**Kick-off: 1.5 kW servo motor with holding brake**

Our customer sells drive cabinets to builders of machine tools and packaging lines. It wants a matching AC servo motor under its own label, for axes that turn a ball screw or pulley directly and must not drop when power fails. We plan 20,000 a year at a factory cost of at most 280 dollars.

**Performance**
- 1.5 kW, 7.16 N m at 2,000 rpm; 21.5 N m peak; 3,000 rpm top speed.
- Amplifier: 400 V class (380 to 480 V), 4.1 A continuous, 12 A peak.
- Brake: holds 7.5 N m unpowered, for its whole life; released by 24 V ±10%, at most 1.2 A.
- Absolute position, 18 bits a turn, over a 5 V serial line. Turns are still counted with the supply off, from the cabinet's battery.

**Fits**
- Flange 130 mm square, corners on a 165 mm circle, four 9 mm holes on a 145 mm circle at 45°, pilot 110 h7, 3 mm high. M8 bolts go in from behind.
- Shaft 24 h6, 55 mm from the flange face, keyway 8 x 4 x 36 mm, M8 end thread.
- Receptacles on one side: MS3102A18-10P (power), CM10-R2P (brake), CM10-R10P (position).
- At most 230 mm behind the flange face, 125 mm from the axis to the receptacles' mouths, 11.5 kg.

**Loads and surroundings**
- 980 N radial at the shaft tip with 490 N thrust either way; bearings last 7,500 h at 2,000 rpm under both.
- Shaft run-out at most 0.03 mm, flange square within 0.08 mm.
- 0 to 40 °C, coolant and oil splash, IP67 except at the shaft. No air supply or blower at the axis.
- A technician can change the position sensor on the machine without exposing its insides.

We machine, grind, wind, balance and assemble in house. Suppliers cover forging, plastics, all kinds of casting, rubber, sheet metal, springs, extrusion, powder metal, welding, electronics and finishing.

---

**What the numbers ask for**

7.16 N m at 2,000 rpm is 7.16 x 209.4 = 1,500 W, so the ratings agree. Three loads shape the motor: 21.5 N m of peak torque, 980 N at the shaft tip, and heat that leaves only through the surface.

**Where the brake goes**

The order from the flange is bearing, rotor, bearing, brake, encoder. The brake could sit in front, but its 30 mm would push the front bearing back. As laid out, the bearing centres are 13 and 104 mm behind the flange face, so the front one carries 980 x 159 / 91 = 1,710 N. Thirty millimetres further back, with the same span, it would carry 980 x 189 / 91 = 2,035 N. A 6206 (19.5 kN) then lasts (19.5 / 2.035)³ = 880 million turns, or 7,300 h. That is below the target before any thrust is added, so the brake goes behind.

**Twelve teeth, ten poles**

Coils that each wrap one tooth have short ends: they stand 12.2 mm out of a 60 mm stack. Overlapping coils would lengthen the frame. The rotor carries ten neodymium magnets with their crowns at 40.5 mm radius, under a 0.25 mm glass band. The stator bore is 83 mm, which leaves 0.75 mm of air at the middle of a pole. Peak torque needs a shear of 21.5 / (2π x 0.0405² x 0.06) = 35 kPa at the rotor's surface.

Each tooth has 50 turns of 0.80 mm wire, for about 1.98 N m per ampere. Rated torque takes 7.16 / 1.98 = 3.6 A, and the cold copper loss is 3 x 3.6² x 1.3 Ω = 51 W. With 48 turns a warm motor would need an estimated 12.4 A for peak torque, and at the amplifier's 12 A give only about 20.8 N m; 50 turns take 12.4 x 48 / 50 = 11.9 A. The wire is 0.86 mm over its enamel, so the turns fill 50 x 0.86² = 37 of a coil side's 46 mm². Wire of 0.85 mm would fill 41, which is tight for the needle, but give 11% less copper heat. Many more turns would save current, but the line voltage at 3,000 rpm is already about 354 V against 380 V of low mains.

Separate jointed teeth would take more copper. I choose one-piece rings of 0.5 mm M400-50A steel, wound by needle through 3 mm slot openings, because that saves the jointing and closing steps and serves the cost aim. Moulded PBT end caps and polyester liners keep wire off the iron.

At 3,000 rpm a 38 g magnet pulls with 0.038 x 0.038 x 314² = 142 N. It is bonded in a milled pocket and banded as well.

**A frame that grips and cools**

The frame is a sawn 6063 extrusion. A die casting would need draft over 81.5 mm, and its pores could open into the bore. The extrusion gets its cooling grooves and hollow corners free. The corners leave 7.9 mm from each mounting bolt's centre to the wall, and 6.8 to its blend; an M8 socket head needs 6.5.

The bonded stack is ground to 122.18 mm and the 122 mm frame is shrunk over it. Aluminium grows away from steel by 0.0014 mm a kelvin on this diameter, so at 100 °C 0.18 - 80 x 0.0014 = 0.07 mm remains. The widest bore keeps 0.03 mm. I estimate a grip above 150 N m, which is enough up to 100 °C. For a hotter frame there is a 4 mm pin in its wall, inside the seals under the terminal box. It stands 1.9 mm deep in a groove along the stack, behind a tooth, where the ring has iron to spare.

The stator also swells the frame's ends by an estimated 0.08 to 0.09 mm. Their spigot seats and dowel circles are cut under by that much, as a bracket pulled off centre would spoil run-out.

**Brackets and the shaft load**

Front bracket, rear bracket, brake housing, encoder plate, cap and terminal box are A380 die castings, with only seats, joint faces and holes machined. At 20,000 a year the dies spread thin, while milling 130 mm parts from solid would waste most of the metal. Draft, cored pockets and thin webs follow from the process.

The front bearing is located by a shoulder and a screwed retainer. The rear one, a 6204, floats on a wave spring and takes 980 x 68 / 91 = 732 N. That force bends the front joint with 732 x 0.087 = 64 N m, which adds 2 x 64 / (4 x 0.068) = 470 N to the worst of four M5 screws.

The shaft is C45. At the keyway's inner end, 41 mm from the tip, 40 N m on a section modulus of about 1,090 mm³ gives 37 MPa before stress concentration. Even a notch factor of 3 with peak torque makes at most 125 MPa, here or at the step to 30 mm; C45 stands some 200 in rotating bending. Its seats are ground.

**Holding without power**

Springs close the brake and a 24 V coil opens it. With old or slightly oily linings I count on a friction of only 0.2. Two faces at 38 mm mean radius then need 7.5 / (2 x 0.2 x 0.038) = 493 N. Six springs of 95 N give 570 N.

The air gap is the 10 mm spacers less a 4.8 mm armature and a 5 mm disc: 0.2 mm, or 0.14 to 0.26 with tolerances. Spacers, armature and disc are therefore turned, ground or faced to length. The disc slides on a square hub, whose conical nose finds it when the housing is pushed on blind.

**An encoder that comes off closed**

A code disc straight on the motor shaft would be shorter. But a swap would open the optics, and the lengths of brackets, frame and brake housing would enter the read gap. So the encoder has its own spindle in two 688 bearings on its own plate, driven through an Oldham coupling.

The disc has 628 lines at 20.5 mm radius, a pitch of 0.205 mm to suit the sensor chip. The read gap is 0.9 mm. The plate's bearing shoulder and board posts are faced in one chucking to hold it, and the bearings are class P5.

The four plate screws are reached through notches in the cap's foot. The coupling has one narrow and one wide fork on each disc, so it meshes in one position. Out of mesh, its 7 mm prongs hold the plate off further than the screws reach.

**Sealing, leads and earth**

O-rings of 1.5 mm cord sit in 1.2 mm of room at each spigot, a 20% squeeze. Flat NBR gaskets seal the cap, the terminal box and the small receptacles. A lip seal faces the oil at the shaft.

Three phase leads leave through a grommet into the terminal box. The box stands on four bare lands, and the power receptacle on bare metal, so both are earthed through their screws and faces. The brake's leads keep a spare loop in a groove of the yoke, which lets its receptacle be soldered outside the housing.

Bearings, seals, magnets, fasteners and connectors are bought.

**Building it**

The stator is wound and varnished, then dropped into the hot frame with its groove over the frame's pin. The rotor core is pressed on in a jig that sets a magnet pocket over the flat at the shaft's tail, and the magnets are magnetised in a fixture that takes the same flat. The rotor with its bearings goes into the front bracket, and the frame follows over it. Two screws hold the rear bracket while the brake hub is fitted. The brake housing goes on with 24 V applied, then the closed encoder, the terminal box and the label.

**Check against the brief**

- Power, rated torque: not shown yet. The current suffices by estimate, but the temperature rise decides, and must be worked out, then tested. Top speed: 3,000 rpm on low mains is to be tested, as it takes about 354 V of the 380. Little voltage is left there, so peak torque is not promised at that speed. At 480 V, the winding's insulation is to be tested on the amplifier.
- Current and peak torque: rated current to be tested, 3.6 A cold and an estimated 3.9 A warm against 4.1. Peak torque is still open: 21.5 / 1.98 = 10.9 A cold, and an estimated 11.9 A warm against 12. The thinner wire's extra heat, perhaps 4 K in the magnets, takes about 0.05 A of the 0.1 A to spare. All this rests on an estimate, so the warm peak must be measured, and a trial winding must show that the needle can lay the turns. Above 12 A, the stack must grow longer.
- Brake torque: 8.4 N m at 0.2 friction and the widest usable gap, if the springs have their nominal force. They may lose only 1 - 7.5 / 8.4 = 11% to tolerance and to settling in the warm yoke, so their load band and heat setting must be fixed before release; that friction stays above 0.2 for life is to be tested. Only about 0.1 mm is left for wear, so it is for holding, not stopping. But power can fail while an axis moves: how many stops from 3,000 rpm it stands, still holding 7.5 N m afterwards, must be tested; too few call for a stronger coil, within 1.2 A, which still pulls across a wider, worn gap, or against stronger springs if the friction fades. The braked shaft rocks 0.3 to 0.5°.
- Brake supply: current met, about 0.83 A at 24 V and no more than 1 A at 26.4 V, of 1.2; release at 21.6 V with a warm coil is to be tested.
- Position: 18 bits and turn counting are designed in, to be tested. The sensor's allowed gap must be confirmed before the disc is ordered.
- Mounting face, shaft end and receptacles: drawn to the sizes asked, but the shaft's last 5 mm before the flange are 30 mm thick, so the buyer must confirm that its pulleys clear them.
- Length behind the flange: met, 202.4 of 230 mm. Receptacle height: met, 112 of 125 mm. Mass: met, 10.3 of 11.5 kg.
- Shaft loads and bearing life: met, about 9,700 h; about 8,400 h when outward thrust adds to the wave spring's 90 N, as 0.56 x 1.71 + 1.70 x 0.58 = 1.94 kN; 7,500 h are asked.
- Run-out and squareness: to be tested, with the frame's swell gauged on the first pieces.
- IP67, splash and 40 °C: to be tested. The encoder plate lies metal to metal on the brake housing, so its board may reach 100 °C and needs chips rated for 125 °C.
- No blower: met.
- Sensor change: four screws, and the unit stays closed. But the swap bares a 56 mm bore, through which oil can reach the brake; it needs a cover, which isn't in the model. The rotor core is pressed on the shaft without a key, and a wrong angle can make the axis run away. So jigs set the core and its poles to the flat that drives the coupling, the frame's pin sets the stator, and each sensor is zeroed to its coupling at the works. A new sensor then needs no angle stored. Every finished motor is turned by hand drive at the works, to compare its winding's voltage with the sensor's zero.
- Volume: the dies and moulds suit 20,000 a year.
- Cost: not costed yet; it must be added up against the 280 dollars before dies are ordered. Castings, the extruded frame and one-piece laminations serve it.

One more hazard stays open: the winding has no temperature sensor, and the loosest shrink fit lets go near 120 °C. The amplifier's overload guard must protect both. Should it fail to, only the pin keeps the stack from turning in the frame and a hanging axis from dropping. It carries peak torque alone: 21.5 / 0.061 = 352 N, which is 28 MPa of shear in the pin and about 85 MPa at the edge of its hole, half of what the frame's 6063 bears cold. The buyer must confirm that its guard covers this; otherwise the winding needs a thermistor, which isn't drawn.

**Before a load hangs on this motor**

All open points above hold up release, two most of all. The brake's stops are untested, and an axis could fall. The trial winding and the warm peak current must also prove right, or peak torque is missed.

design.py (build123d, millimetres) builds the pieces and their assembly, and ends with product, the parts list, where each made piece names the folder of its shop programs. Part 1 of 3:

FILE: design.py
"""AC servo motor, 1.5 kW, 400 V, 130 flange, with holding brake and absolute encoder.

Each piece is built about its own z, the motor's axis, with the shaft end toward +z and the receptacles toward +x.
"""

import math
from functools import cache

from build123d import *


# ---- Stations along the axis, from the flange face
FLANGE_T = 12
COLLAR_L = 5
FRAME_L = 81.5
BRACKET_L = 28.5
HOUSING_L = 30
PAD_H = 6.5
PLATE_T = 7
CAP_H = 31.5
CAP_GASKET_T = 0.5
GASKET_T = 1  # under the terminal box and the small receptacles
SQUEEZED = 0.8  # share of its thickness that a gasket keeps
GASKET_GAP = SQUEEZED * GASKET_T
FRAME_AT = -FLANGE_T - COLLAR_L
BRACKET_AT = FRAME_AT - FRAME_L
HOUSING_AT = BRACKET_AT - BRACKET_L
BACK_AT = HOUSING_AT - HOUSING_L
PLATE_AT = BACK_AT - PAD_H
CAP_AT = PLATE_AT - PLATE_T - SQUEEZED * CAP_GASKET_T

# ---- Die castings
STOCK = 0.5  # on machined faces
DRAFT = 1
BODY_DRAFT = 0.7  # on the long outer faces
CORE_DRAFT = 3
ROOT_R = 0.8
EAR_CORE_PCD, EAR_CORES = 129.5, ((19.5, 4, 13.5), (25.2, 3.6, 12.5), (35.5, 3.8, 12.5))  # they thin the ears: angle from a side's middle, across, deep

# ---- Outline of the body
SQUARE = 130
HALF = SQUARE / 2
HOLLOW_AT, HOLLOW_R = 42, 12.5  # the four hollow corners
CROWN, CROWN_FROM, CROWN_R = 1.5, 21, 200  # the label face and its opposite fall away toward their edges
EDGE_R = 1.2
TIE_PCD = 136
TIE_ANGLES = (60, 150, 240, 330)  # flange screws in front, long screws behind
POCKET_ANGLES = (120, 300)  # screws that keep the rear bracket on while the brake is off
DOWEL_ANGLE, MIDDLE_DOWEL_ANGLE = 30, 210  # the middle one lies between frame and rear bracket
DOWEL_D, DOWEL_L = 6, 12  # ISO 2338
REAM_OFF = 0.02  # a dowel's holes are reamed so much under and over
PITCH = {3: 0.5, 4: 0.7, 5: 0.8, 8: 1.25}
CLEAR = {3: 3.4, 4: 4.5, 5: 5.5}
COUNTERSINK = 0.3
DRILL_POINT = 140

# ---- Spigots and their O-rings
SPIGOT_L, SPIGOT_PLAY, SPIGOT_WALL = 5, 0.07, 2.6
LEAD_IN = 0.6
CORD, GROOVE_DEPTH, GROOVE_W, GROOVE_FROM = 1.5, 1.2, 2, 1.5
FRONT_SEAT_D, SEAT_D, PLATE_SEAT_D = 121, 122, 56

# ---- Front bracket; flange, pilot and shaft end are those of the 130 servo frame
CORNERS_D = 165
BOLT_PCD, BOLT_HOLE = 145, 9
PILOT_D, PILOT_H = 110, 3  # h7
NOTCH_W, NOTCH_DEPTH = 13.5, 7.5
COLLAR_BLEND = 1.2  # to the flange's back, in the hollow corners
RECESS_D, RECESS_DEPTH, FRONT_WEB = 100, 2, 4.5
NOSE_D, FRONT_BOSS_D = 57, 70
SEAL_OD, SEAL_W, SEAL_LIP_D, SEAL_TIGHT = 42, 5, 38, 0.2
RELIEF_D, RELIEF_DEPTH = 52, 2  # room for the circlip
RIBS, RIB_T, FRONT_RIB_H = 6, 3, 6
FACE_POCKET_D, FACE_POCKET, FACE_RIM, FACE_POCKET_FROM, FACE_POCKET_TO = 119, 8.5, 3, 13, 24.5  # pockets that thin the flange
RETAINER_PCD, RETAINER_SCREWS, RETAINER_THREAD = 73, 3, 3
RETAINER_GRIP = 0.15  # the outer ring stands so far proud of its boss, so that the retainer clamps it
RETAINER_D, RETAINER_BORE, RETAINER_T = 84, 54, 3
RETAINER_SEAT_D, RETAINER_SEAT_AT, RETAINER_BOSS_D = 8, -5, 9

# ---- Bearings: bore, outside, width, ball, balls
# At 2,000 rpm the front one lasts 20,000 h with 980 N at the middle of the key, and 9,700 h with 980 N at the tip and 490 N of thrust together.
FRONT_BEARING = (30, 62, 16, 9.5, 9)  # 6206
REAR_BEARING = (20, 47, 14, 7.9, 8)  # 6204
SMALL_BEARING = (8, 16, 5, 2.4, 9)  # 688
FRONT_BEARING_AT, REAR_BEARING_AT = -5, -97  # their front faces
FRONT_BEARING_END = FRONT_BEARING_AT - FRONT_BEARING[2]
REAR_BEARING_END = REAR_BEARING_AT - REAR_BEARING[2]
BEARING_TIGHT, BEARING_PLAY = 0.01, 0.01  # k5 on the shaft, H7 in the brackets
WAVE_OD, WAVE_ID, WAVE_T, WAVE_H = 46.6, 39.2, 0.6, 2.2
WAVE_PRESSES = 0.2  # drawn so far into its seat; free, it is 3.5 high

# ---- Frame
FIN_GROOVES = ((10, 1), (16, 2.5), (22, 4), (28, 6))  # from the middle of the face, deep
FIN_GROOVE_W = 3.5
TOP_GROOVE_AT, TOP_GROOVE_W, TOP_GROOVE_DEPTH = 26, 7, 3.7
GROOVE_R = 0.5
EXTRUDED_BORE = 118
TIE_THREAD = 12
LEAD_SLOT_AT, LEAD_SLOT = -89.25, (11, 7.5)
GROMMET_WALL, GROMMET_GRIP, GROMMET_BEAD, GROMMET_TIGHT = 1, 4.3, 0.3, 0.2
EARTH_OFF = -11
# The terminal pad is milled and stays bare under the box. The earth lug lies on it, and the box is screwed down on four lands beside its gasket, which earths it.
LAND_H, LAND_FROM, LAND_THREAD = GASKET_GAP, 2.6, 6.3  # high, inward from their screws, thread in them
LABEL_L, LABEL_W, LABEL_T, LABEL_AT = 30, 25, 0.1, -59.5

# ---- Stator: 12 teeth, 50 turns of 0.8 wire on each, in star: 1.3 ohm a phase, 1.98 N m an ampere, 354 V at 3,000 rpm
STACK_AT, STACK_L, SHEET_T = -25, 60, 0.5
STACK_END = STACK_AT - STACK_L
SHEETS = round(STACK_L / SHEET_T)
# The frame is shrunk on at 180 C. It loses 0.0014 of its fit a kelvin, so at 100 C 0.07 is left (0.03 in the widest H7 bore), which holds over 150 N m.
STATOR_BORE, SHRINK_FIT = 83, 0.18
STACK_D, STACK_BAND = SEAT_D + SHRINK_FIT, 0.025  # the bonded stack is ground outside, to this size or so much over
# A pin in the frame's wall, under the terminal box, stands in a groove along the stack. It sets the stack's angle, and carries the peak torque if the fit lets go.
STACK_PIN_D, STACK_PIN_L, STACK_PIN_PLAY = 4, 8, 0.2  # ISO 2338
STACK_PIN_AT, STACK_PIN_OFF, STACK_PIN_FROM = -72, 12, 58  # along, across (behind a tooth), its tip from the axis
# The stator swells the frame's ends. Their spigot seats and dowel circles are cut under by that much, and have their drawn sizes, and are gauged, after shrinking.
FRONT_SWELL, REAR_SWELL = 0.09, 0.08  # on the diameter
REAR_SEAT_L, REAR_SEAT_RAMP = SPIGOT_L + 0.5, 2  # the rear spigot's seat, and its run into the stator's
TEETH, TOOTH_W, SLOT_OPENING, SLOT_R = 12, 12, 3, 0.5
TOOTH_STEP = 360 / TEETH
SHOE_AT, SLOT_FLOOR_AT = 44.5, 53.5  # from the axis, along a tooth
# A film wraps each coil side, laps over itself and stands out of the stack at both ends: 4 mm or more from any wire to the iron.
LINER_T, LINER_PLAY, LINER_OUT, LINER_LAP = 0.25, 0.05, 4, 5.5
CHEEK_T, CHEEK_DRAFT, CHEEK_OVER, SADDLE_R, PEG_W, PEG_H = 1.4, 0.55, 0.5, 1.5, 4, 4
SADDLE_H = LINER_OUT + SADDLE_R
STUD_D, STUD_L, STUD_PLAY = 2, 3, 0.1  # two of them set an insulator on its tooth
STUDS = ((SHOE_AT - 0.2, 0), (SLOT_FLOOR_AT + 0.2, 0))
WIRE_D, COIL_GAP = 0.8, 2.6  # the gap is the winding needle's way between two coils

# ---- Rotor: 10 poles
# Each magnet is bonded in a pocket, between two ribs and against a stop, and is magnetised after banding.
# Jigs set a pocket, and in it a north pole, over the flat of the shaft's tail.
# The rotor is then balanced to G2.5 by drilling the core's two end faces; these holes differ from rotor to rotor and are left out
CORE_D, CORE_RECESS_D, CORE_RECESS, CORE_TIGHT = 76, 56, 8.5, 0.04
POLES, MAGNET_AT, MAGNET_W, MAGNET_H, MAGNET_CROWN_R, MAGNET_PLAY = 10, 35.5, 20.5, 5, 22, 0.1
STOP_W, STOP_L = 4.6, 2.5
CORE_L = STACK_L + STOP_L
GLUE = 0.03
BAND_T = 0.25

# ---- Shaft
SHAFT_D, SHAFT_OUT, SHAFT_USABLE = 24, 55, 50  # h6
KEY_W, KEY_DEPTH, KEY_L, KEY_FROM_TIP = 8, 4, 36, 5  # DIN 6885
TIP_THREAD, TIP_THREAD_L = 8, 20
COLLAR_D, CORE_SEAT_D, NECK_D, HUB_SEAT_D = 38, 32, 26, 18
RELIEF_W, RELIEF_CUT = 2, 0.3  # at ground shoulders
FRONT_CLIP = (28.6, 1.6, 1.5, 5, 3.5, 4.2)  # DIN 471: groove, its width, ring, lug, back, gap
HUB_CLIP = (17, 1.3, 1.2, 3.9, 2.4, 3.6)

# ---- Rear bracket, from its front face
REAR_WEB_AT, REAR_WEB, REAR_BOSS_D, REAR_HOLE_D = -14.5, 3, 55, 34

# ---- Brake housing
POCKET_L, POCKET_R, POCKET_BLEND = 10, 5.3, 1
BACK_WALL, PAD_RECESS_D, PAD_COLLAR = 4, 80, 6
PAD_INSET = 0.5  # inside the encoder plate's outline
YOKE_PCD, YOKE_SCREWS = 112, 4
BRAKE_SOCKET_AT, BRAKE_SOCKET_OFF, BRAKE_PAD = -140.5, -11, 68.5  # along, across (beside a yoke screw), from the axis
HOUSING_CORE_PCD, HOUSING_CORE_D, HOUSING_CORE_ANGLES = 131, 5.4, (23, 67, 157, 203, 247, 337)  # they thin the ears

# ---- Brake: six springs of 95 N on a mean radius of 38, two faces at 0.35, hold 15 N m, and still 8.5 at 0.2
YOKE_D, YOKE_BORE, YOKE_T, YOKE_THREAD = SEAT_D - 0.1, 42, 17, 6.5
YOKE_AT = BACK_AT + BACK_WALL + YOKE_T
COIL_ID, COIL_OD, COIL_DEPTH, POTTING_T = 58, 86, 12.5, 0.6
BRAKE_LEAD_HOLE, LEAD_GROOVE_W, LEAD_GROOVE_AT = 5, 10, 47.5  # the groove runs right through the yoke's rim; it passes the leads, and holds their spare loop
AIR_GAP, ARMATURE_T, DISC_T, END_PLATE_T = 0.2, 4.8, 5, 2.8
SPACER_BAND, ARMATURE_BAND, DISC_BAND = 0.02, 0.01, 0.03  # plus or minus, on the three lengths that set the air gap
ARMATURE_D, END_PLATE_D, PLATE_BORE = 108, 113, 44
SPACER_PCD, SPACER_ANGLES, SPACER_D, SPACER_PLAY = 99, (45, 165, 285), 8, 0.2
SPACER_L, SPACER_EDGE, SPACER_THREAD = AIR_GAP + ARMATURE_T + DISC_T, 0.3, 9
SPRING_ANGLES = (15, 75, 135, 195, 255, 315)
SPRING_D, SPRING_WIRE, SPRING_COILS, SPRING_FREE = 7.5, 1.3, 6, 17.4
SPRING_POCKET_D, SPRING_POCKET = 8, 12.5
SPRING_L = SPRING_POCKET + AIR_GAP
# The spacers keep the loose disc within 1 of the axis, and the hub's nose picks it up from 2.5. Both squares are milled: the braked shaft rocks 0.3 degrees, 0.5 as the armature shifts.
LINING_OD, LINING_ID, DISC_WEB, DISC_STOCK = SPACER_PCD - SPACER_D - 1, 62, 4, 0.3
DISC_PLAY, DISC_CORNER_R, DISC_LEAD_IN = 0.06, 3, 0.5
HUB_AT, HUB_L, HUB_FLATS, HUB_D, HUB_PLAY = -118, 20, 32, 41, 0.02
HUB_COLLAR_L, HUB_RAMP_L, HUB_NOSE_D, HUB_NOSE_L = 6, 2.5, 28, 4.5
HUB_KEY_W, HUB_KEY_L, HUB_KEY_DEPTH, HUB_KEYWAY = 6, 14, 3.5, 2.8  # DIN 6885

# ---- Encoder plate and cap
OCTAGON, OCTAGON_CUT, OCTAGON_R = 86, 15, 3
PLATE_PCD, PLATE_ANGLE = 92, 51.5
PLATE_THREAD = 7  # blind, as it lies outside the O-ring
CAP_PCD, CAP_ANGLE = 93, 36
FOOT_T, FOOT_NOTCH_W = 6.5, 9.6
CAP_D, CAP_EDGE_R = 81.4, 6
CAP_BORE, CAP_WALL, CAP_PLAY, RIM_H, RIM_W = 76, 2.5, 0.2, 2.5, 2.5
PLATE_WEB, SMALL_BOSS_D, SMALL_SHOULDER, SMALL_SHOULDER_D = 4, 23, 1.5, 13.5
PLATE_DOWEL_D, PLATE_DOWEL_L, PLATE_DOWEL_PCD, PLATE_DOWEL_ANGLE = 3, 8, 87, 244
CAP_SOCKET_AT, CAP_PAD = -15, 45  # from the cap's foot and from the axis

# ---- Encoder
SMALL_BEARING_AT = PLATE_AT + SPIGOT_L - SMALL_SHOULDER
SLEEVE_D, SLEEVE_BORE, SLEEVE_L, SLEEVE_EDGE = 15.9, 13.5, 4, 0.2
SPINDLE_AT = SMALL_BEARING_AT - 2 * SMALL_BEARING[2] - SLEEVE_L  # its shoulder
SPINDLE_NECK_D, SPINDLE_NECK, SPINDLE_FLANGE_D, SPINDLE_FLANGE = 10, 1, 19, 2
CODE_D, CODE_BORE, CODE_T = 46, 12, 1
CODE_AT = SPINDLE_AT - SPINDLE_NECK - SPINDLE_FLANGE
TRACK_R, TRACK_LINES = 20.5, 628  # the disc's track is matched to the iC-PZ205, which stands over it
SENSOR_H, READ_GAP = 0.9, 0.9  # the sensor's package, and the air between it and the disc's chrome face
GAP_BAND = 0.02  # plus or minus, on each turned face that sets the read gap
SPINDLE_PILOT = CODE_T  # pilot and turn magnet end flush with the disc, clear of the board's latches
TURN_MAGNET_D, TURN_MAGNET_T = 6, 2
BOARD_AT = CODE_AT - CODE_T - READ_GAP - SENSOR_H  # the posts' tops, faced in one chucking with the bearings' shoulder
BOARD_D, BOARD_T, BOARD_HOLE = 64, 1.6, 3.2
POST_PCD, POST_ANGLES, POST_D, POST_THREAD = 55, (60, 180, 300), 6.5, 6
SOCKET_OFF, SOCKET_L, SOCKET_W, SOCKET_H, PLUG_OUT, PLUG_TIGHT = -14, 16, 5, 6.6, 2, 0.03  # JST PH, 6 ways

# ---- Oldham coupling between shaft and encoder
# Each bar is a disc with a narrow and a wide fork, so the cross goes in one way only. Out of mesh, its long prongs hold the encoder
# plate off by more than the plate's spigot and screws reach; they find their forks from 7 degrees off.
BAR_D, BAR_T, BAR_HUB_D, BAR_HUB_L, BAR_PLAY = 29, 3, 10.4, 3, 0.06
FORKS, FORK_FROM, FORK_R, FORK_LEAD_IN = ((0, 5), (180, 9)), 8.5, 1.2, 0.8  # angle and width of each
CROSS_D, CROSS_BORE, CROSS_T, CROSS_FLOAT = 30, 12, 3, 0.25
PRONG_FROM, PRONG_W, PRONG_T, PRONG_TAPER = 10, 3.5, 1.7, 0.7
SHAFT_PRONGS, ENCODER_PRONGS = (7, 3), (3, 2.3)  # long, and straight before the taper
PRONG_SPRING = 0.08  # each pair is so much wider than its fork, and leaves no backlash
BAR_H = BAR_T + BAR_HUB_L
TAIL_AT = SMALL_BEARING_AT + 2 * BAR_H + CROSS_T + 2 * CROSS_FLOAT  # the shaft's last shoulder
TAIL_D, TAIL_FLAT = SMALL_BEARING[0], 3.5  # the flat that drives a bar, from the axis

# ---- Terminal box and receptacles
BOX_AT, BOX_H, BOX_W, BOX_WALL, BOX_ROOF = -79.5, 24.2, 36.4, 2.7, 4
POWER_SEAT_D, POWER_SEAT_ROOM = 32, 0.4  # its O-ring is sunk, so that the receptacle's plated flange lies on the bare top of the box and is earthed through it
BOX_FOOT, BOX_FOOT_T, BOX_HOLES = (52, 37.4), 4.5, (44, 28)
# flange, its thickness, screw pitch, shell across and long, back across and long, cups long, hole in the wall
POWER_SOCKET = (35, 3, 27, 28.6, 19, 27, 4, 6, 28)  # MS3102A18-10P
SMALL_SOCKET = (25, 2.5, 18, 15.6, 15, 13, 3, 4, 14)  # CM10-R
POWER_PINS = ((0, -6), (-6, 0), (6, 0), (0, 6))
BRAKE_PINS = ((-1.5, 0), (1.5, 0))
ENCODER_PINS = tuple((2.6 * (k - (n - 1) / 2), 2.4 * row) for row, n in ((-1, 3), (0, 4), (1, 3)) for k in range(n))
SOCKET_THREAD = 5.5

# ---- Fasteners: head across and high, key; spring washer across and thick
SOCKET_HEAD = {3: (5.5, 3, 2.5), 4: (7, 4, 3), 5: (8.5, 5, 4)}
PAN_HEAD = {3: (5.6, 2.4), 4: (7, 2.6)}
WASHER = {4: (7, 1.2), 5: (8.8, 1.6)}
BONDED_SEAL, BONDED_T = {3: 7.5, 5: 9}, 1  # under the screws whose holes lead inside
CAP_SCREW_L = 14
LUG_T, LUG_L, LUG_BARREL = 0.75, 11, 3.3

UP = (Align.CENTER, Align.CENTER, Align.MIN)
DOWN = (Align.CENTER, Align.CENTER, Align.MAX)


# ======== Sketches and features that several pieces share
def polar(r, angle):
    return r * math.cos(math.radians(angle)), r * math.sin(math.radians(angle))


def pattern(pcd, angles):
    return [polar(pcd / 2, a) for a in angles]


def evenly(count, first=0):
    return [first + k * 360 / count for k in range(count)]


def corners(width, height=None):
    return [(a * width / 2, b * (height or width) / 2) for a, b in ((1, 1), (-1, 1), (-1, -1), (1, -1))]


def lean(height, angle=CORE_DRAFT):
    return abs(height) * math.tan(math.radians(angle))


def outline(points):
    """A sketch through corners (x, y) or (x, y, radius)."""
    flat = [p[:2] for p in points]
    area = sum(a[0] * b[1] - a[1] * b[0] for a, b in zip(flat, flat[1:] + flat[:1]))
    with BuildSketch() as shape:
        Polygon(*(flat if area > 0 else flat[::-1]), align=None)
        for radius in {p[2] for p in points if len(p) > 2}:
            fillet([shape.vertices().sort_by_distance((*p[:2], 0))[0] for p in points if p[2:] == (radius,)], radius)
    return shape.sketch


def section(*points):
    """A half section (r, z) to revolve about z."""
    return Plane.XZ * outline(list(points))


def drafted(sketch, start, end, angle=DRAFT):
    """The sketch extruded from z = start to z = end, narrowing by the draft."""
    with BuildPart() as prism:
        extrude(sketch, amount=abs(end - start), taper=angle)
    return Pos(0, 0, start) * (prism.part if end > start else prism.part.mirror(Plane.XY))


def core_pin(d, start, end):
    return drafted(outline_circle(d), start, end, CORE_DRAFT)


def ear_cores(angle):
    return pattern(EAR_CORE_PCD, evenly(4, angle) + evenly(4, -angle))


def outline_circle(d):
    with BuildSketch() as disc:
        Circle(d / 2)
    return disc.sketch


def outline_square(width, height, radius):
    with BuildSketch() as shape:
        RectangleRounded(width, height, radius)
    return shape.sketch


def open_slot(pcd, angle, width, toward, length=30):
    """A slot with a round end about a screw, running out in the direction toward."""
    with BuildSketch() as slot:
        with Locations(Location((*polar(pcd / 2, angle), 0), (0, 0, toward))):
            with Locations((length / 2, 0)):
                SlotCenterToCenter(length, width)
    return slot.sketch


def drill_depth(d, thread):
    return thread + 1.5 * PITCH[d] + 0.1


@cache
def stepped_hole(d, depth, drill, drilled):
    """A countersunk hole from z = 0 down: d across to depth, then the drill with its point."""
    point = drill / 2 / math.tan(math.radians(DRILL_POINT / 2))
    with BuildPart() as hole:
        revolve(section((0, 0), (d / 2 + COUNTERSINK, 0), (d / 2, -COUNTERSINK), (d / 2, -depth), (drill / 2, -depth), (drill / 2, -drilled), (0, -drilled - point)), Axis.Z)
    return hole.part


def tapped(d, thread):
    return stepped_hole(d, thread, d - PITCH[d], drill_depth(d, thread))


def dowel_hole(d, length, tight):
    depth = length / 2 + (0 if tight else 0.5)
    return stepped_hole(d + (-REAM_OFF if tight else REAM_OFF), depth, d - 0.2, depth + 0.6)


def from_front(z, points):
    return [Location((x, y, z)) for x, y in points]


def from_rear(z, points):
    return [Location((x, y, z), (180, 0, 0)) for x, y in points]


def side(x, y, z):
    """A plane that faces the receptacles' side; its x lies across the motor and its y along it."""
    return Plane((x, y, z), x_dir=(0, 1, 0), z_dir=(1, 0, 0))


def spigot(seat, face, way):
    """The turned contour of a spigot that stands on z = face, from its tip to its root."""
    r, tip = (seat - SPIGOT_PLAY) / 2, face + way * SPIGOT_L
    return [(r - SPIGOT_WALL - 1.5, tip), (r - LEAD_IN, tip), (r, tip - way * LEAD_IN), (r, face)]


def spigot_stock(seat, face, way, stock=2):
    """All that the lathe takes from the joint face, the spigot and its O-ring groove."""
    contour, floor = spigot(seat, face, way), seat / 2 - GROOVE_DEPTH
    r, near, far = contour[-1][0], face + way * GROOVE_FROM, face + way * (GROOVE_FROM + GROOVE_W)
    over = contour[0][1] + way * stock
    return section(*contour[:-1], (r, far), (floor, far), (floor, near), (r, near), (r, face), (SQUARE, face), (SQUARE, over), (contour[0][0], over))


def mouth(d, z, way=-1, size=LEAD_IN):
    """The lead-in of a bore that starts at z and runs along way."""
    return [(d / 2 + size, z), (d / 2, z + way * size)]


def body_corners():
    quarter = [(HALF, HOLLOW_AT, EDGE_R), (HOLLOW_AT, HOLLOW_AT, HOLLOW_R), (HOLLOW_AT, HALF - CROWN, EDGE_R), (CROWN_FROM, HALF, CROWN_R)]
    half = quarter + [(-x, y, r) for x, y, r in reversed(quarter)]
    return half + [(-x, -y, r) for x, y, r in half]


def octagon(flats=OCTAGON):
    a, b = flats / 2, flats / 2 - OCTAGON_CUT
    return outline([(x, y, OCTAGON_R) for x, y in ((a, b), (b, a), (-b, a), (-a, b), (-a, -b), (-b, -a), (b, -a), (a, -b))])


def ribs(envelope, start, end):
    """Radial ribs that rise from z = start toward end, within a revolved envelope."""
    with BuildPart() as star:
        with PolarLocations(HALF / 2 + 10, RIBS):
            add(drafted(outline_square(HALF - 20, RIB_T + 2 * lean(end - start, 2), 1), start, end, 2))
        revolve(envelope, Axis.Z, mode=Mode.INTERSECT)
    return star.part


# ======== Front bracket, from the flange face
SPIGOT_CAST = STOCK + SPIGOT_L
FRONT_SEAL_BORE = [*mouth(SEAL_OD, PILOT_H), (SEAL_OD / 2, PILOT_H - SEAL_W), (SEAL_LIP_D / 2, PILOT_H - SEAL_W), (SEAL_LIP_D / 2, FRONT_BEARING_AT + 1)]
FRONT_BEARING_R = (FRONT_BEARING[1] + BEARING_PLAY) / 2
FRONT_BOSS_END = FRONT_BEARING_END + RETAINER_GRIP
FRONT_BORE = [(RETAINER_D / 2 + 1, FRONT_BOSS_END), *mouth(2 * FRONT_BEARING_R, FRONT_BOSS_END, 1), (FRONT_BEARING_R, FRONT_BEARING_AT),
              (RELIEF_D / 2, FRONT_BEARING_AT), (RELIEF_D / 2, FRONT_BEARING_AT + RELIEF_DEPTH), (SEAL_LIP_D / 2 - 1.5, FRONT_BEARING_AT + RELIEF_DEPTH)]
PILOT = [(SEAL_LIP_D / 2, PILOT_H), (PILOT_D / 2 - LEAD_IN, PILOT_H), (PILOT_D / 2 - 0.01, PILOT_H - LEAD_IN), (PILOT_D / 2 - 0.01, 0)]
BOLT_AT = polar(BOLT_PCD / 2, 45)[0]
FRONT_WAIST = FRONT_BEARING_AT + RELIEF_DEPTH - STOCK / 2


def face_pockets():
    """In the flange face, between the pilot, the rim, the bolts' bosses and the notches."""
    rim = HALF - FACE_RIM
    with BuildSketch() as pocket:
        add(outline([(0, 0), (rim, 0), (rim, HOLLOW_AT + 4), (BOLT_AT, BOLT_AT), polar(FACE_POCKET_D / 2 - 1, 56)]))
        Circle(FACE_POCKET_D / 2, mode=Mode.SUBTRACT)
        Rectangle(SQUARE, 2 * FACE_POCKET_FROM, mode=Mode.SUBTRACT)
        with Locations(polar(BOLT_PCD / 2, 45)):
            Circle(BOLT_HOLE - 1, mode=Mode.SUBTRACT)
        fillet(pocket.vertices(), 1.2)
    with BuildSketch() as small:
        add(outline([(FACE_POCKET_FROM, 0), (FACE_POCKET_TO, 0), (FACE_POCKET_TO, rim), (FACE_POCKET_FROM, rim)]))
        Circle(FACE_POCKET_D / 2, mode=Mode.SUBTRACT)
        fillet(small.vertices(), 1.2)
    with BuildPart() as cores:
        for shape in (pocket.sketch, small.sketch, Pos(HOLLOW_AT + 3.5, rim - 2.5) * outline_circle(4)):
            add(drafted(shape, STOCK, -FACE_POCKET, CORE_DRAFT))
        fillet(cores.edges().group_by(Axis.Z)[0], 0.6)
    return [Rot(0, 0, angle) * core for core in cores.solids() for angle in evenly(4)]


def collar_blends():
    """Between the drafted collar and the flange's back, round each hollow corner."""
    r = COLLAR_BLEND
    with BuildLine() as root:
        FilletPolyline((HALF - EDGE_R, HOLLOW_AT), (HOLLOW_AT, HOLLOW_AT), (HOLLOW_AT, HALF - CROWN - EDGE_R), radius=HOLLOW_R)
    with BuildPart() as blend:
        with BuildSketch(Plane.YZ.offset(HALF - EDGE_R)):
            with Locations((HOLLOW_AT - lean(2 * r, DRAFT), 0)):
                Rectangle(2 * r, 2 * r)
                with Locations((r, -r)):
                    Circle(r, mode=Mode.SUBTRACT)
        sweep(path=root.wire())
    return [Pos(0, 0, -FLANGE_T) * Rot(0, 0, angle) * hand for angle in (0, 180) for hand in (blend.part, blend.part.mirror(Plane.YZ))]


@cache
def front_casting():
    seat, floor, top = FRONT_SEAT_D / 2, -RECESS_DEPTH - FRONT_WEB, PILOT_H + STOCK
    tip, joint, boss = FRAME_AT - SPIGOT_CAST, FRAME_AT - STOCK, FRONT_BOSS_END - STOCK
    bore, lip, ledge = FRONT_BEARING_R - STOCK, SEAL_LIP_D / 2 - STOCK, FRONT_BEARING_AT - STOCK
    with BuildSketch() as flange:
        Rectangle(SQUARE, SQUARE)
        Circle(CORNERS_D / 2, mode=Mode.INTERSECT)
        fillet(flange.vertices(), EDGE_R)
    with BuildPart() as casting:
        add(drafted(flange.sketch, -FLANGE_T, STOCK))
        add(drafted(outline(body_corners()), -FLANGE_T, joint))
        add(collar_blends())
        Cylinder(seat - 1, SQUARE, mode=Mode.SUBTRACT)
        revolve(section(
            (lip, FRONT_WAIST), (lip + 0.1, PILOT_H - SEAL_W + STOCK), (SEAL_OD / 2 - STOCK - 0.3, PILOT_H - SEAL_W + STOCK, ROOT_R), (SEAL_OD / 2 - STOCK, top),
            (NOSE_D / 2, top), (NOSE_D / 2 + 1, -RECESS_DEPTH, 1), (RECESS_D / 2 - 2, -RECESS_DEPTH, 2), (RECESS_D / 2, top),
            (PILOT_D / 2 + STOCK, top), (PILOT_D / 2 + STOCK + 0.2, STOCK, ROOT_R), (HALF - 2, STOCK), (HALF - 2, joint), (seat + STOCK + 0.2, joint, ROOT_R), (seat + STOCK, tip),
            (seat - SPIGOT_WALL, tip), (seat - SPIGOT_WALL - 0.6, floor, 1.5), (FRONT_BOSS_D / 2 + 0.6, floor, 1.5), (FRONT_BOSS_D / 2, boss),
            (bore + 0.2, boss), (bore - 0.5, ledge, ROOT_R), (RELIEF_D / 2 - STOCK, ledge), (RELIEF_D / 2 - STOCK - 0.2, FRONT_WAIST - STOCK, ROOT_R), (lip + 0.1, FRONT_WAIST - STOCK)), Axis.Z)
        rib_top = floor - FRONT_RIB_H
        add(ribs(section((bore + 2, floor + 1), (seat - 1, floor + 1), (seat - 1, rib_top), (bore + 2, rib_top)), floor + 1, rib_top - 1))
        for x, y in pattern(RETAINER_PCD, evenly(RETAINER_SCREWS)):  # bosses of the retainer's screws
            add(Pos(x, y) * drafted(outline_circle(RETAINER_BOSS_D), floor + 1, boss, 2))
        for angle, toward in zip(TIE_ANGLES, evenly(4, 90)):  # notches for the screw heads
            add(drafted(open_slot(TIE_PCD, angle, NOTCH_W + 0.4, toward), STOCK, -NOTCH_DEPTH, CORE_DRAFT), mode=Mode.SUBTRACT)
        with Locations(pattern(BOLT_PCD, evenly(4, 45))):
            add(core_pin(BOLT_HOLE - 0.4, STOCK, -FLANGE_T), mode=Mode.SUBTRACT)
        add(face_pockets(), mode=Mode.SUBTRACT)
        for angle, d, _ in EAR_CORES:
            with Locations(ear_cores(angle)):
                add(core_pin(d, joint, -FLANGE_T), mode=Mode.SUBTRACT)
        with Locations(pattern(RETAINER_PCD, evenly(RETAINER_SCREWS))):
            add(core_pin(CLEAR[RETAINER_THREAD] - 0.6, boss, boss + 8), mode=Mode.SUBTRACT)
            add(core_pin(RETAINER_SEAT_D - 2 * STOCK, -RECESS_DEPTH, RETAINER_SEAT_AT + STOCK), mode=Mode.SUBTRACT)
    return casting.part


@cache
def make_front_bracket():
    with BuildPart() as bracket:
        add(front_casting())
        revolve(section(*PILOT, (SQUARE, 0), (SQUARE, 2 * PILOT_H), (PILOT[0][0], 2 * PILOT_H)), Axis.Z, mode=Mode.SUBTRACT)
        revolve(section((0, PILOT_H), *FRONT_SEAL_BORE, (0, FRONT_SEAL_BORE[-1][1])), Axis.Z, mode=Mode.SUBTRACT)
        revolve(section((0, FRONT_BEARING_END - 1), (FRONT_BORE[0][0], FRONT_BEARING_END - 1), *FRONT_BORE, (0, FRONT_BORE[-1][1])), Axis.Z, mode=Mode.SUBTRACT)
        revolve(spigot_stock(FRONT_SEAT_D, FRAME_AT, -1), Axis.Z, mode=Mode.SUBTRACT)
        with Locations(from_front(0, pattern(BOLT_PCD, evenly(4, 45)))):
            Hole(BOLT_HOLE / 2, FLANGE_T + 1)
        with Locations(from_front(0, pattern(TIE_PCD, TIE_ANGLES))):
            Hole(CLEAR[5] / 2, -FRAME_AT + 1)
        with Locations(from_front(0, pattern(RETAINER_PCD, evenly(RETAINER_SCREWS)))):
            CounterBoreHole(CLEAR[RETAINER_THREAD] / 2, RETAINER_SEAT_D / 2, -RETAINER_SEAT_AT, -FRONT_BEARING_END + 1)
        with Locations(from_rear(FRAME_AT, pattern(TIE_PCD, (DOWEL_ANGLE,)))):
            add(dowel_hole(DOWEL_D, DOWEL_L, True), mode=Mode.SUBTRACT)
    return bracket.part


@cache
def make_bearing_retainer():
    with BuildPart() as retainer:
        Cylinder(RETAINER_D / 2, RETAINER_T, align=UP)
        Hole(RETAINER_BORE / 2)
        with PolarLocations(RETAINER_PCD / 2, RETAINER_SCREWS):
            Hole(RETAINER_THREAD / 2)
    return retainer.part


# ======== Frame, from its front face
FRAME_HOLE_ANGLES = (*TIE_ANGLES, *POCKET_ANGLES, DOWEL_ANGLE, MIDDLE_DOWEL_ANGLE)
FRAME_LEDGE = STACK_AT - FRAME_AT
BOX_SEAT = tuple(pitch - 2 * LAND_FROM for pitch in BOX_HOLES)  # between the lands, across and along
FRAME_BORE = [*mouth(SEAT_D, -FRAME_L, 1), (SEAT_D / 2, FRAME_LEDGE), (FRONT_SEAT_D / 2, FRAME_LEDGE), (FRONT_SEAT_D / 2, 0)]
FRONT_SEAT_CUT, REAR_SEAT_CUT = FRONT_SEAT_D - FRONT_SWELL, SEAT_D - REAR_SWELL  # before shrinking
FRONT_DOWEL_PCD_CUT, REAR_DOWEL_PCD_CUT = TIE_PCD - FRONT_SWELL, TIE_PCD - REAR_SWELL


@cache
def frame_profile():
    with BuildSketch() as profile:
        add(outline(body_corners()))
        with Locations((HALF, 0)):  # the terminal pad
            Rectangle(2 * (LAND_H + STOCK), 2 * FIN_GROOVES[-1][0])
        for way in (1, -1):
            for at, depth in FIN_GROOVES:
                with Locations((-HALF, way * at)):
                    RectangleRounded(2 * depth, FIN_GROOVE_W, GROOVE_R, mode=Mode.SUBTRACT)
            at, depth = FIN_GROOVES[-1]
            with Locations((HALF, way * at)):  # beside the terminal box
                RectangleRounded(2 * depth, FIN_GROOVE_W, GROOVE_R, mode=Mode.SUBTRACT)
        with Locations(corners(2 * TOP_GROOVE_AT, SQUARE)):
            RectangleRounded(TOP_GROOVE_W, 2 * TOP_GROOVE_DEPTH, GROOVE_R, mode=Mode.SUBTRACT)
        Circle(EXTRUDED_BORE / 2, mode=Mode.SUBTRACT)
    return profile.sketch


@cache
def make_frame():
    with BuildPart() as frame:
        extrude(frame_profile(), amount=-FRAME_L)
        revolve(section((0, -FRAME_L), *FRAME_BORE[:-1], *mouth(FRONT_SEAT_D, 0)[::-1], (0, 0)), Axis.Z, mode=Mode.SUBTRACT)
        with Locations(from_front(0, pattern(TIE_PCD, TIE_ANGLES)) + from_rear(-FRAME_L, pattern(TIE_PCD, TIE_ANGLES + POCKET_ANGLES))):
            add(tapped(5, TIE_THREAD), mode=Mode.SUBTRACT)
        with Locations(from_front(0, pattern(TIE_PCD, (DOWEL_ANGLE,)))):
            add(dowel_hole(DOWEL_D, DOWEL_L, False), mode=Mode.SUBTRACT)
        with Locations(from_rear(-FRAME_L, pattern(TIE_PCD, (MIDDLE_DOWEL_ANGLE,)))):
            add(dowel_hole(DOWEL_D, DOWEL_L, True), mode=Mode.SUBTRACT)
        with BuildSketch(side(HALF, 0, LEAD_SLOT_AT - FRAME_AT)):  # the phase leads leave here
            SlotOverall(*LEAD_SLOT)
            with Locations((EARTH_OFF, 0)):
                Circle(4 / 2)  # M4, earth
            with Locations((STACK_PIN_OFF, STACK_PIN_AT - LEAD_SLOT_AT)):
                Circle((STACK_PIN_D - REAM_OFF) / 2)  # reamed for the stack's pin
        extrude(amount=-10, mode=Mode.SUBTRACT)
        with BuildSketch(side(HALF, 0, BOX_AT - FRAME_AT)):  # seat of the box's gasket and the earth lug
            Rectangle(BOX_SEAT[0], 2 * FRAME_L)
            Rectangle(SQUARE, BOX_SEAT[1])
        extrude(amount=LAND_H, mode=Mode.SUBTRACT)
        with Locations(side(HALF + LAND_H, 0, BOX_AT - FRAME_AT)):
            Box(SQUARE, 2 * FRAME_L, 2 * STOCK, align=UP, mode=Mode.SUBTRACT)
            with Locations(corners(*BOX_HOLES)):
                add(tapped(3, LAND_THREAD), mode=Mode.SUBTRACT)
    return frame.part


def make_lead_grommet():
    """From the frame's face; its bead springs out behind the wall."""
    with BuildPart() as grommet:
        for wider, start, end in ((2 * GROMMET_WALL, 0, GROMMET_WALL), (GROMMET_TIGHT, -GROMMET_GRIP, 0), (2 * GROMMET_BEAD, -GROMMET_GRIP - GROMMET_WALL, -GROMMET_GRIP)):
            with BuildSketch(Plane.XY.offset(start)):
                SlotOverall(LEAD_SLOT[0] + wider, LEAD_SLOT[1] + wider)
            extrude(amount=end - start)
        with BuildSketch():
            SlotOverall(LEAD_SLOT[0] - 2 * GROMMET_WALL, LEAD_SLOT[1] - 2 * GROMMET_WALL)
        extrude(amount=2 * GROMMET_GRIP, both=True, mode=Mode.SUBTRACT)
    return grommet.part


def make_rating_label():
    with BuildPart() as label:
        extrude(outline_square(LABEL_L, LABEL_W, 1), amount=LABEL_T)
    return label.part


# ======== Stator
def slot_corners(past=0):
    """The slot between two teeth, about +x; its opening runs so far past the stator's bore."""
    def on_tooth(along, across):
        return tuple(Vector(along, -across).rotate(Axis.Z, TOOTH_STEP / 2))[:2]
    half = math.radians(TOOTH_STEP / 2)
    tip = (SHOE_AT - SLOT_OPENING / 2 * math.sin(half)) / math.cos(half)
    flank = [(STATOR_BORE / 2 - past, SLOT_OPENING / 2), (tip, SLOT_OPENING / 2), (*on_tooth(SHOE_AT, TOOTH_W / 2), SLOT_R), (*on_tooth(SLOT_FLOOR_AT, TOOTH_W / 2), SLOT_R)]
    return [*flank, (SLOT_FLOOR_AT / math.cos(half), 0, SLOT_R), *[(x, -y, *r) for x, y, *r in reversed(flank)]]


@cache
def make_stator_lamination():
    with BuildPart() as lamination:
        with BuildSketch():
            Circle(STACK_D / 2)
            Circle(STATOR_BORE / 2, mode=Mode.SUBTRACT)
            with PolarLocations(0, TEETH):
                add(outline(slot_corners(past=1)), mode=Mode.SUBTRACT)
            with PolarLocations(0, TEETH, TOOTH_STEP / 2):
                with Locations(STUDS):
                    Circle((STUD_D + STUD_PLAY) / 2, mode=Mode.SUBTRACT)
            with Locations((STACK_PIN_FROM - STACK_PIN_PLAY, STACK_PIN_OFF)):  # groove for the frame's pin
                RectangleRounded(HALF, STACK_PIN_D + STACK_PIN_PLAY, SLOT_R, align=(Align.MIN, Align.CENTER), mode=Mode.SUBTRACT)
        extrude(amount=SHEET_T)
    return lamination.part


def slot_half_width(along):
    return along * math.tan(math.radians(TOOTH_STEP / 2)) - COIL_GAP / 2


COIL_IN, COIL_OUT, COIL_SIDE = SHOE_AT + LINER_PLAY + LINER_T, SLOT_FLOOR_AT - LINER_PLAY - LINER_T, TOOTH_W / 2 + LINER_PLAY + LINER_T
COIL_MIDDLE = (COIL_IN + COIL_OUT) / 2
LINER_L = STACK_L + 2 * LINER_OUT


def coil_height(along):
    return slot_half_width(along) - COIL_SIDE + SADDLE_H


def cheek(along):
    """An arch across the tooth, a little higher than the coil's end at that place."""
    half_width, height = slot_half_width(along) - CHEEK_OVER, coil_height(along) + CHEEK_OVER
    return outline([(half_width - lean(height, DRAFT), height, height - LINER_OUT), (half_width, 0), (-half_width, 0), (lean(height, DRAFT) - half_width, height, height - LINER_OUT)])


def saddle_core():
    with BuildPart() as core:
        with Locations((COIL_MIDDLE, 0)):
            add(drafted(outline_square(STUDS[1][0] - STUDS[0][0] - STUD_D - 0.6, TOOTH_W - 2 * CHEEK_T, 0.8), 0, SADDLE_H - CHEEK_T))
        fillet(core.edges().group_by(Axis.Z)[-1], SLOT_R)
    return core.part


@cache
def make_insulator():
    """The end cap of one tooth, which lies along x; z = 0 is the stack's end face."""
    top, feet = coil_height(COIL_OUT) + CHEEK_OVER, (SHOE_AT - CHEEK_T, SLOT_FLOOR_AT)
    with BuildPart() as cheeks:
        for x, along in zip(feet, (COIL_IN, COIL_OUT)):
            extrude(Plane.YZ.offset(x) * cheek(along), amount=CHEEK_T)
        with BuildSketch(Plane.YZ.offset(SLOT_FLOOR_AT)):  # the peg to which the links are tied
            with Locations((0, top - 1)):
                Trapezoid(PEG_W, PEG_H + 1, 86, align=(Align.CENTER, Align.MIN))
        extrude(amount=CHEEK_T)
    with BuildPart() as saddle:
        with BuildSketch(Plane.YZ.offset(COIL_MIDDLE)):
            Trapezoid(TOOTH_W, SADDLE_H, 90 - DRAFT, align=(Align.CENTER, Align.MIN))
        extrude(amount=(SLOT_FLOOR_AT - SHOE_AT + CHEEK_T) / 2, both=True)
        fillet(saddle.edges().filter_by(Axis.X).group_by(Axis.Z)[-1], SADDLE_R)
    with BuildPart() as stud:
        Cone(STUD_D / 2 - lean(STUD_L, DRAFT), STUD_D / 2, STUD_L, align=DOWN)
        chamfer(stud.edges().filter_by(GeomType.CIRCLE).sort_by(Axis.Z)[0], COUNTERSINK)
    with BuildPart() as insulator:
        for x in feet:
            add(drafted(outline([(x, -HALF), (x + CHEEK_T, -HALF), (x + CHEEK_T, HALF), (x, HALF)]), 0, top + PEG_H, CHEEK_DRAFT))
        add(cheeks.part, mode=Mode.INTERSECT)
        add(saddle.part)
        fillet([edge for edge in insulator.edges(Select.NEW) if edge.center().Z > 1], SLOT_R)
        add(saddle_core(), mode=Mode.SUBTRACT)
        with Locations(STUDS):
            add(stud.part)
    return insulator.part


def liner_corners(out):
    """The liner's way round a coil side, from the end of its upper flap to the end of its lower one, so far out from its inner face."""
    def on_flap(along, layer):
        return along, slot_half_width(along) + (layer * (LINER_T + GLUE) + out) / math.cos(math.radians(TOOTH_STEP / 2))
    near, far, flank, lap = COIL_IN - out, COIL_OUT + out, COIL_SIDE - out, COIL_MIDDLE - out * math.sin(math.radians(TOOTH_STEP / 2))
    return [on_flap(lap + LINER_LAP / 2, 1), on_flap(near, 1), (near, flank), (far, flank), on_flap(far, 0), on_flap(lap - LINER_LAP / 2, 0)]


@cache
def make_slot_liner():
    """From the stack's middle. Its two flaps stand open for winding, and are then folded over the coil."""
    def face(out):
        first, *folds, last = liner_corners(out)
        return [first, *[(*corner, LINER_T + out) for corner in folds], last]
    with BuildPart() as liner:
        extrude(outline(face(LINER_T) + face(0)[::-1]), amount=LINER_L / 2, both=True)
    return liner.part


@cache
def make_coil():
    with BuildPart() as coil:
        for along in (COIL_IN, COIL_OUT):
            with BuildSketch(Plane.YZ.offset(along)):
                RectangleRounded(2 * slot_half_width(along), STACK_L + 2 * coil_height(along), coil_height(along) - LINER_OUT)
        loft()
        with BuildSketch(Plane.YZ):
            RectangleRounded(2 * COIL_SIDE, STACK_L + 2 * SADDLE_H, SADDLE_R)
        extrude(amount=HALF, mode=Mode.SUBTRACT)
        fillet(coil.faces().filter_by(Axis.X).edges(), WIRE_D / 2)
    return coil.part


# ======== Shaft and rotor; the shaft counts from the flange face
CORE_SEAT_END = STACK_AT - CORE_L + CORE_RECESS - 1
SHAFT_END = TAIL_AT - BAR_H
# diameter, from, to, ground
SHAFT_STEPS = (
    (SHAFT_D, SHAFT_OUT, SHAFT_OUT - SHAFT_USABLE, True),
    (FRONT_BEARING[0] + BEARING_TIGHT, SHAFT_OUT - SHAFT_USABLE, FRONT_BEARING_END, True),
    (COLLAR_D, FRONT_BEARING_END, STACK_AT, False),
    (CORE_SEAT_D + CORE_TIGHT, STACK_AT, CORE_SEAT_END, True),
    (NECK_D, CORE_SEAT_END, REAR_BEARING_AT, False),
    (REAR_BEARING[0] + BEARING_TIGHT, REAR_BEARING_AT, HUB_AT, True),
    (HUB_SEAT_D - HUB_PLAY, HUB_AT, TAIL_AT, True),
    (TAIL_D - GLUE, TAIL_AT, SHAFT_END, True))
SHAFT_CHAMFERS = (1, 1.2, 0.5, 1, 0.5, 0.4, 0.6, 0.5)  # at the end of each step that looks away from the collar
# floor diameter, front edge, width
SHAFT_GROOVES = (
    (FRONT_CLIP[0], FRONT_BEARING_AT + FRONT_CLIP[1], FRONT_CLIP[1]),
    (FRONT_BEARING[0] - 2 * RELIEF_CUT, FRONT_BEARING_END + RELIEF_W, RELIEF_W),
    (CORE_SEAT_D - 2 * RELIEF_CUT, STACK_AT, RELIEF_W),
    (REAR_BEARING[0] - 2 * RELIEF_CUT, REAR_BEARING_AT, RELIEF_W),
    (HUB_CLIP[0], HUB_AT - HUB_L, HUB_CLIP[1]))
KEY_AT = SHAFT_OUT - KEY_FROM_TIP - KEY_L / 2
HUB_KEY_AT = HUB_AT - HUB_L / 2


def shaft_contour(grinding=0):
    points = []
    for (d, start, end, ground), c in zip(SHAFT_STEPS, SHAFT_CHAMFERS):
        r, c = d / 2 + grinding * ground, c + grinding * ground
        front = [(r - c, start), (r, start - c)] if start >= FRONT_BEARING_END else [(r, start)]
        points += front + ([(r, end + c), (r - c, end)] if end <= STACK_AT else [(r, end)])
    return points

@cache
def make_shaft():
    with BuildPart() as shaft:
        revolve(section((0, SHAFT_OUT), *shaft_contour(), (0, SHAFT_END)), Axis.Z)
        for d, z, width in SHAFT_GROOVES:
            revolve(section((d / 2, z), (COLLAR_D, z), (COLLAR_D, z - width), (d / 2, z - width)), Axis.Z, mode=Mode.SUBTRACT)
        for d, z, length, width, depth in ((SHAFT_D, KEY_AT, KEY_L, KEY_W, KEY_DEPTH), (HUB_SEAT_D, HUB_KEY_AT, HUB_KEY_L, HUB_KEY_W, HUB_KEY_DEPTH)):
            with BuildSketch(side(d / 2 - depth, 0, z)):
                SlotOverall(length, width, rotation=90)
            extrude(amount=2 * depth, mode=Mode.SUBTRACT)
        with Locations((TAIL_FLAT, 0, TAIL_AT)):
            Box(TAIL_D, TAIL_D, BAR_H, align=(Align.MIN, Align.CENTER, Align.MAX), mode=Mode.SUBTRACT)
        with Locations((0, 0, SHAFT_OUT)):
            add(tapped(TIP_THREAD, TIP_THREAD_L), mode=Mode.SUBTRACT)
    return shaft.part


CORE_OUTSIDE = [(CORE_D / 2 - 0.5, 0), (CORE_D / 2, -0.5), (CORE_D / 2, 0.5 - CORE_L), (CORE_D / 2 - 0.5, -CORE_L)]
CORE_RECESS_CUT = [*mouth(CORE_RECESS_D, -CORE_L, 1), (CORE_RECESS_D / 2, CORE_RECESS - CORE_L), *mouth(CORE_SEAT_D, CORE_RECESS - CORE_L, 1)]


def make_rotor_core():
    with BuildPart() as pocket:
        with BuildSketch(side(MAGNET_AT, 0, -CORE_L)):
            Rectangle(MAGNET_W + MAGNET_PLAY, CORE_L, align=(Align.CENTER, Align.MIN))
            Rectangle(STOP_W, STOP_L, align=(Align.CENTER, Align.MIN), mode=Mode.SUBTRACT)
        extrude(amount=MAGNET_H)
    with BuildPart() as core:
        revolve(section(*mouth(CORE_SEAT_D, 0)[::-1], *CORE_OUTSIDE, *CORE_RECESS_CUT), Axis.Z)
        with PolarLocations(0, POLES):
            add(pocket.part, mode=Mode.SUBTRACT)
    return core.part


CROWN_CENTRE = MAGNET_AT + MAGNET_H - MAGNET_CROWN_R


@cache
def make_magnet():
    with BuildPart() as magnet:
        with BuildSketch():
            with Locations((CROWN_CENTRE, 0)):
                Circle(MAGNET_CROWN_R)
            with Locations((MAGNET_AT + GLUE, 0)):
                Rectangle(SQUARE, MAGNET_W, align=(Align.MIN, Align.CENTER), mode=Mode.INTERSECT)
        extrude(amount=-STACK_L)
    return magnet.part


def make_magnet_band():
    with BuildSketch() as inside:
        RegularPolygon(CROWN_CENTRE, POLES)
        offset(amount=MAGNET_CROWN_R)
    with BuildPart() as band:
        with BuildSketch():
            RegularPolygon(CROWN_CENTRE, POLES)
            offset(amount=MAGNET_CROWN_R + BAND_T)
            add(inside.sketch, mode=Mode.SUBTRACT)
        extrude(amount=-STACK_L)
    return band.part


# ======== Rear bracket, from its front face
REAR_BOSS_TOP = REAR_BEARING_AT - BRACKET_AT
WAVE_SEAT = REAR_BEARING_END - WAVE_H - BRACKET_AT
REAR_BEARING_R = (REAR_BEARING[1] + BEARING_PLAY) / 2
REAR_BORE = [(REAR_BOSS_D / 2 + 1.5, REAR_BOSS_TOP), *mouth(2 * REAR_BEARING_R, REAR_BOSS_TOP), (REAR_BEARING_R, WAVE_SEAT), (REAR_HOLE_D / 2 - 1, WAVE_SEAT)]
REAR_WAIST = REAR_WEB_AT - REAR_WEB / 2


@cache
def rear_casting():
    seat, back, under = SEAT_D / 2, -BRACKET_L - STOCK, REAR_WEB_AT - REAR_WEB
    inner, bore, top = seat - SPIGOT_WALL, REAR_BEARING_R - STOCK, REAR_BOSS_TOP + STOCK
    with BuildPart() as casting:
        add(drafted(outline(body_corners()), STOCK, back, BODY_DRAFT))
        Cylinder(seat - 1, SQUARE, mode=Mode.SUBTRACT)
        revolve(section(
            (REAR_HOLE_D / 2, REAR_WAIST), (REAR_HOLE_D / 2 + 0.1, WAVE_SEAT + STOCK), (bore - 0.5, WAVE_SEAT + STOCK, ROOT_R), (bore + 0.2, top),
            (REAR_BOSS_D / 2, top), (REAR_BOSS_D / 2 + 0.7, REAR_WEB_AT, 2), (inner - 0.55, REAR_WEB_AT, ROOT_R), (inner, SPIGOT_CAST),
            (seat + STOCK, SPIGOT_CAST), (seat + STOCK + 0.2, STOCK, ROOT_R), (HALF - 2, STOCK), (HALF - 2, back), (seat + STOCK + 0.2, back, ROOT_R), (seat + STOCK, back - SPIGOT_L),
            (inner, back - SPIGOT_L), (inner - 0.55, under, ROOT_R), (REAR_HOLE_D / 2 + 0.1, under)), Axis.Z)
        low = REAR_WEB_AT + 3
        add(ribs(section((bore + 2, REAR_WEB_AT - 1), (seat - 1, REAR_WEB_AT - 1), (seat - 1, low), (REAR_BOSS_D / 2 + 11, low), (bore + 2, 0)), REAR_WEB_AT - 1, 1))
        with Locations(pattern(TIE_PCD, FRAME_HOLE_ANGLES)):
            add(core_pin(4.6, STOCK, STOCK - 14), mode=Mode.SUBTRACT)
            add(core_pin(4.6, back, back + 14), mode=Mode.SUBTRACT)
        for angle, d, depth in EAR_CORES:  # they thin the ears
            with Locations(ear_cores(angle)):
                add(core_pin(d, STOCK, STOCK - depth), mode=Mode.SUBTRACT)
                add(core_pin(d, back, back + depth), mode=Mode.SUBTRACT)
    return casting.part


@cache
def make_rear_bracket():
    with BuildPart() as bracket:
        add(rear_casting())
        revolve(spigot_stock(SEAT_D, 0, 1), Axis.Z, mode=Mode.SUBTRACT)
        revolve(spigot_stock(SEAT_D, -BRACKET_L, -1), Axis.Z, mode=Mode.SUBTRACT)
        revolve(section((0, REAR_BOSS_TOP + 1), (REAR_BORE[0][0], REAR_BOSS_TOP + 1), *REAR_BORE, (0, WAVE_SEAT)), Axis.Z, mode=Mode.SUBTRACT)
        with Locations(from_front(0, pattern(TIE_PCD, TIE_ANGLES + POCKET_ANGLES))):
            Hole(CLEAR[5] / 2, BRACKET_L + 1)
        with Locations(from_front(0, pattern(TIE_PCD, (MIDDLE_DOWEL_ANGLE,)))):
            add(dowel_hole(DOWEL_D, DOWEL_L, False), mode=Mode.SUBTRACT)
        with Locations(from_rear(-BRACKET_L, pattern(TIE_PCD, (DOWEL_ANGLE,)))):
            add(dowel_hole(DOWEL_D, DOWEL_L, True), mode=Mode.SUBTRACT)
    return bracket.part


# ======== Brake housing, from its front face
HOUSING_FLOOR, PAD_TOP = BACK_WALL - HOUSING_L, -HOUSING_L - PAD_H
HOUSING_BORE = [*mouth(SEAT_D, 0), (SEAT_D / 2, HOUSING_FLOOR), (PAD_RECESS_D / 2 - 1, HOUSING_FLOOR)]
PAD_BORE = [*mouth(PLATE_SEAT_D, PAD_TOP, 1), (PLATE_SEAT_D / 2, PAD_TOP + PAD_COLLAR + 1)]
HOUSING_CORES_END = HOUSING_FLOOR + 3
HOUSING_WAIST = PAD_TOP + PAD_COLLAR / 2
BRAKE_SOCKET_Z = BRAKE_SOCKET_AT - HOUSING_AT
PLATE_ANGLES, CAP_ANGLES = evenly(4, PLATE_ANGLE), evenly(4, CAP_ANGLE)


def pockets():
    """The two corner pockets that clear the rear bracket's screw heads."""
    x, y = polar(TIE_PCD / 2, POCKET_ANGLES[0])
    r = POCKET_R + 0.2
    shape = outline([(x + r, y - r, POCKET_R), (x + r, y + 12), (x - 14, y + 12), (x - 14, y - r)])
    with BuildPart() as pocket:
        add(drafted(shape, STOCK, -POCKET_L, CORE_DRAFT))
        fillet(pocket.edges().group_by(Axis.Z)[0], POCKET_BLEND)
    return [Rot(0, 0, angle - POCKET_ANGLES[0]) * pocket.part for angle in POCKET_ANGLES]


def port(place, depth, room):
    """The side core of a receptacle's cable hole, from 40 outside its pad to the room within."""
    with BuildPart() as core:
        with Locations(place):
            add(core_pin(SMALL_SOCKET[8] - 2 * STOCK + 2 * lean(39), 40, -depth))
        revolve(room, Axis.Z, mode=Mode.SUBTRACT)
    return core.part


def housing_room():
    floor, roof, collar, bore = HOUSING_FLOOR + STOCK, PAD_TOP + BACK_WALL, PAD_TOP + PAD_COLLAR, PLATE_SEAT_D / 2 - STOCK
    return section(
        (0, STOCK), (SEAT_D / 2 - 0.3, STOCK), (SEAT_D / 2 - 1, floor, ROOT_R), (PAD_RECESS_D / 2 + 0.5, floor), (PAD_RECESS_D / 2, roof, 1),
        (bore + 4.3, roof, 1), (bore + 4, collar), (bore + 0.2, collar), (bore, HOUSING_WAIST), (bore + 0.2, PAD_TOP - STOCK), (0, PAD_TOP - STOCK))


def pad_cores():
    """They thin the corners of the pad from within."""
    with BuildSketch() as slot:
        with Locations((PLATE_PCD / 2 - 0.5, 0)):
            SlotCenterToCenter(8, 4, rotation=90)
    return [Rot(0, 0, angle) * drafted(slot.sketch, HOUSING_FLOOR + STOCK, PAD_TOP + BACK_WALL, CORE_DRAFT) for angle in evenly(4, CAP_ANGLE)]


def brake_port():
    """With pins that start the screw holes on the pad's thick side."""
    pad = side(BRAKE_PAD, BRAKE_SOCKET_OFF, BRAKE_SOCKET_Z)
    with BuildPart() as core:
        add(port(pad, 15, housing_room()))
        with Locations(pad):
            with Locations(corners(SMALL_SOCKET[2])[1:3]):
                add(drafted(outline_circle(2.3 + 2 * lean(40, DRAFT)), 40, 0.5 - SOCKET_THREAD))
    return core.part
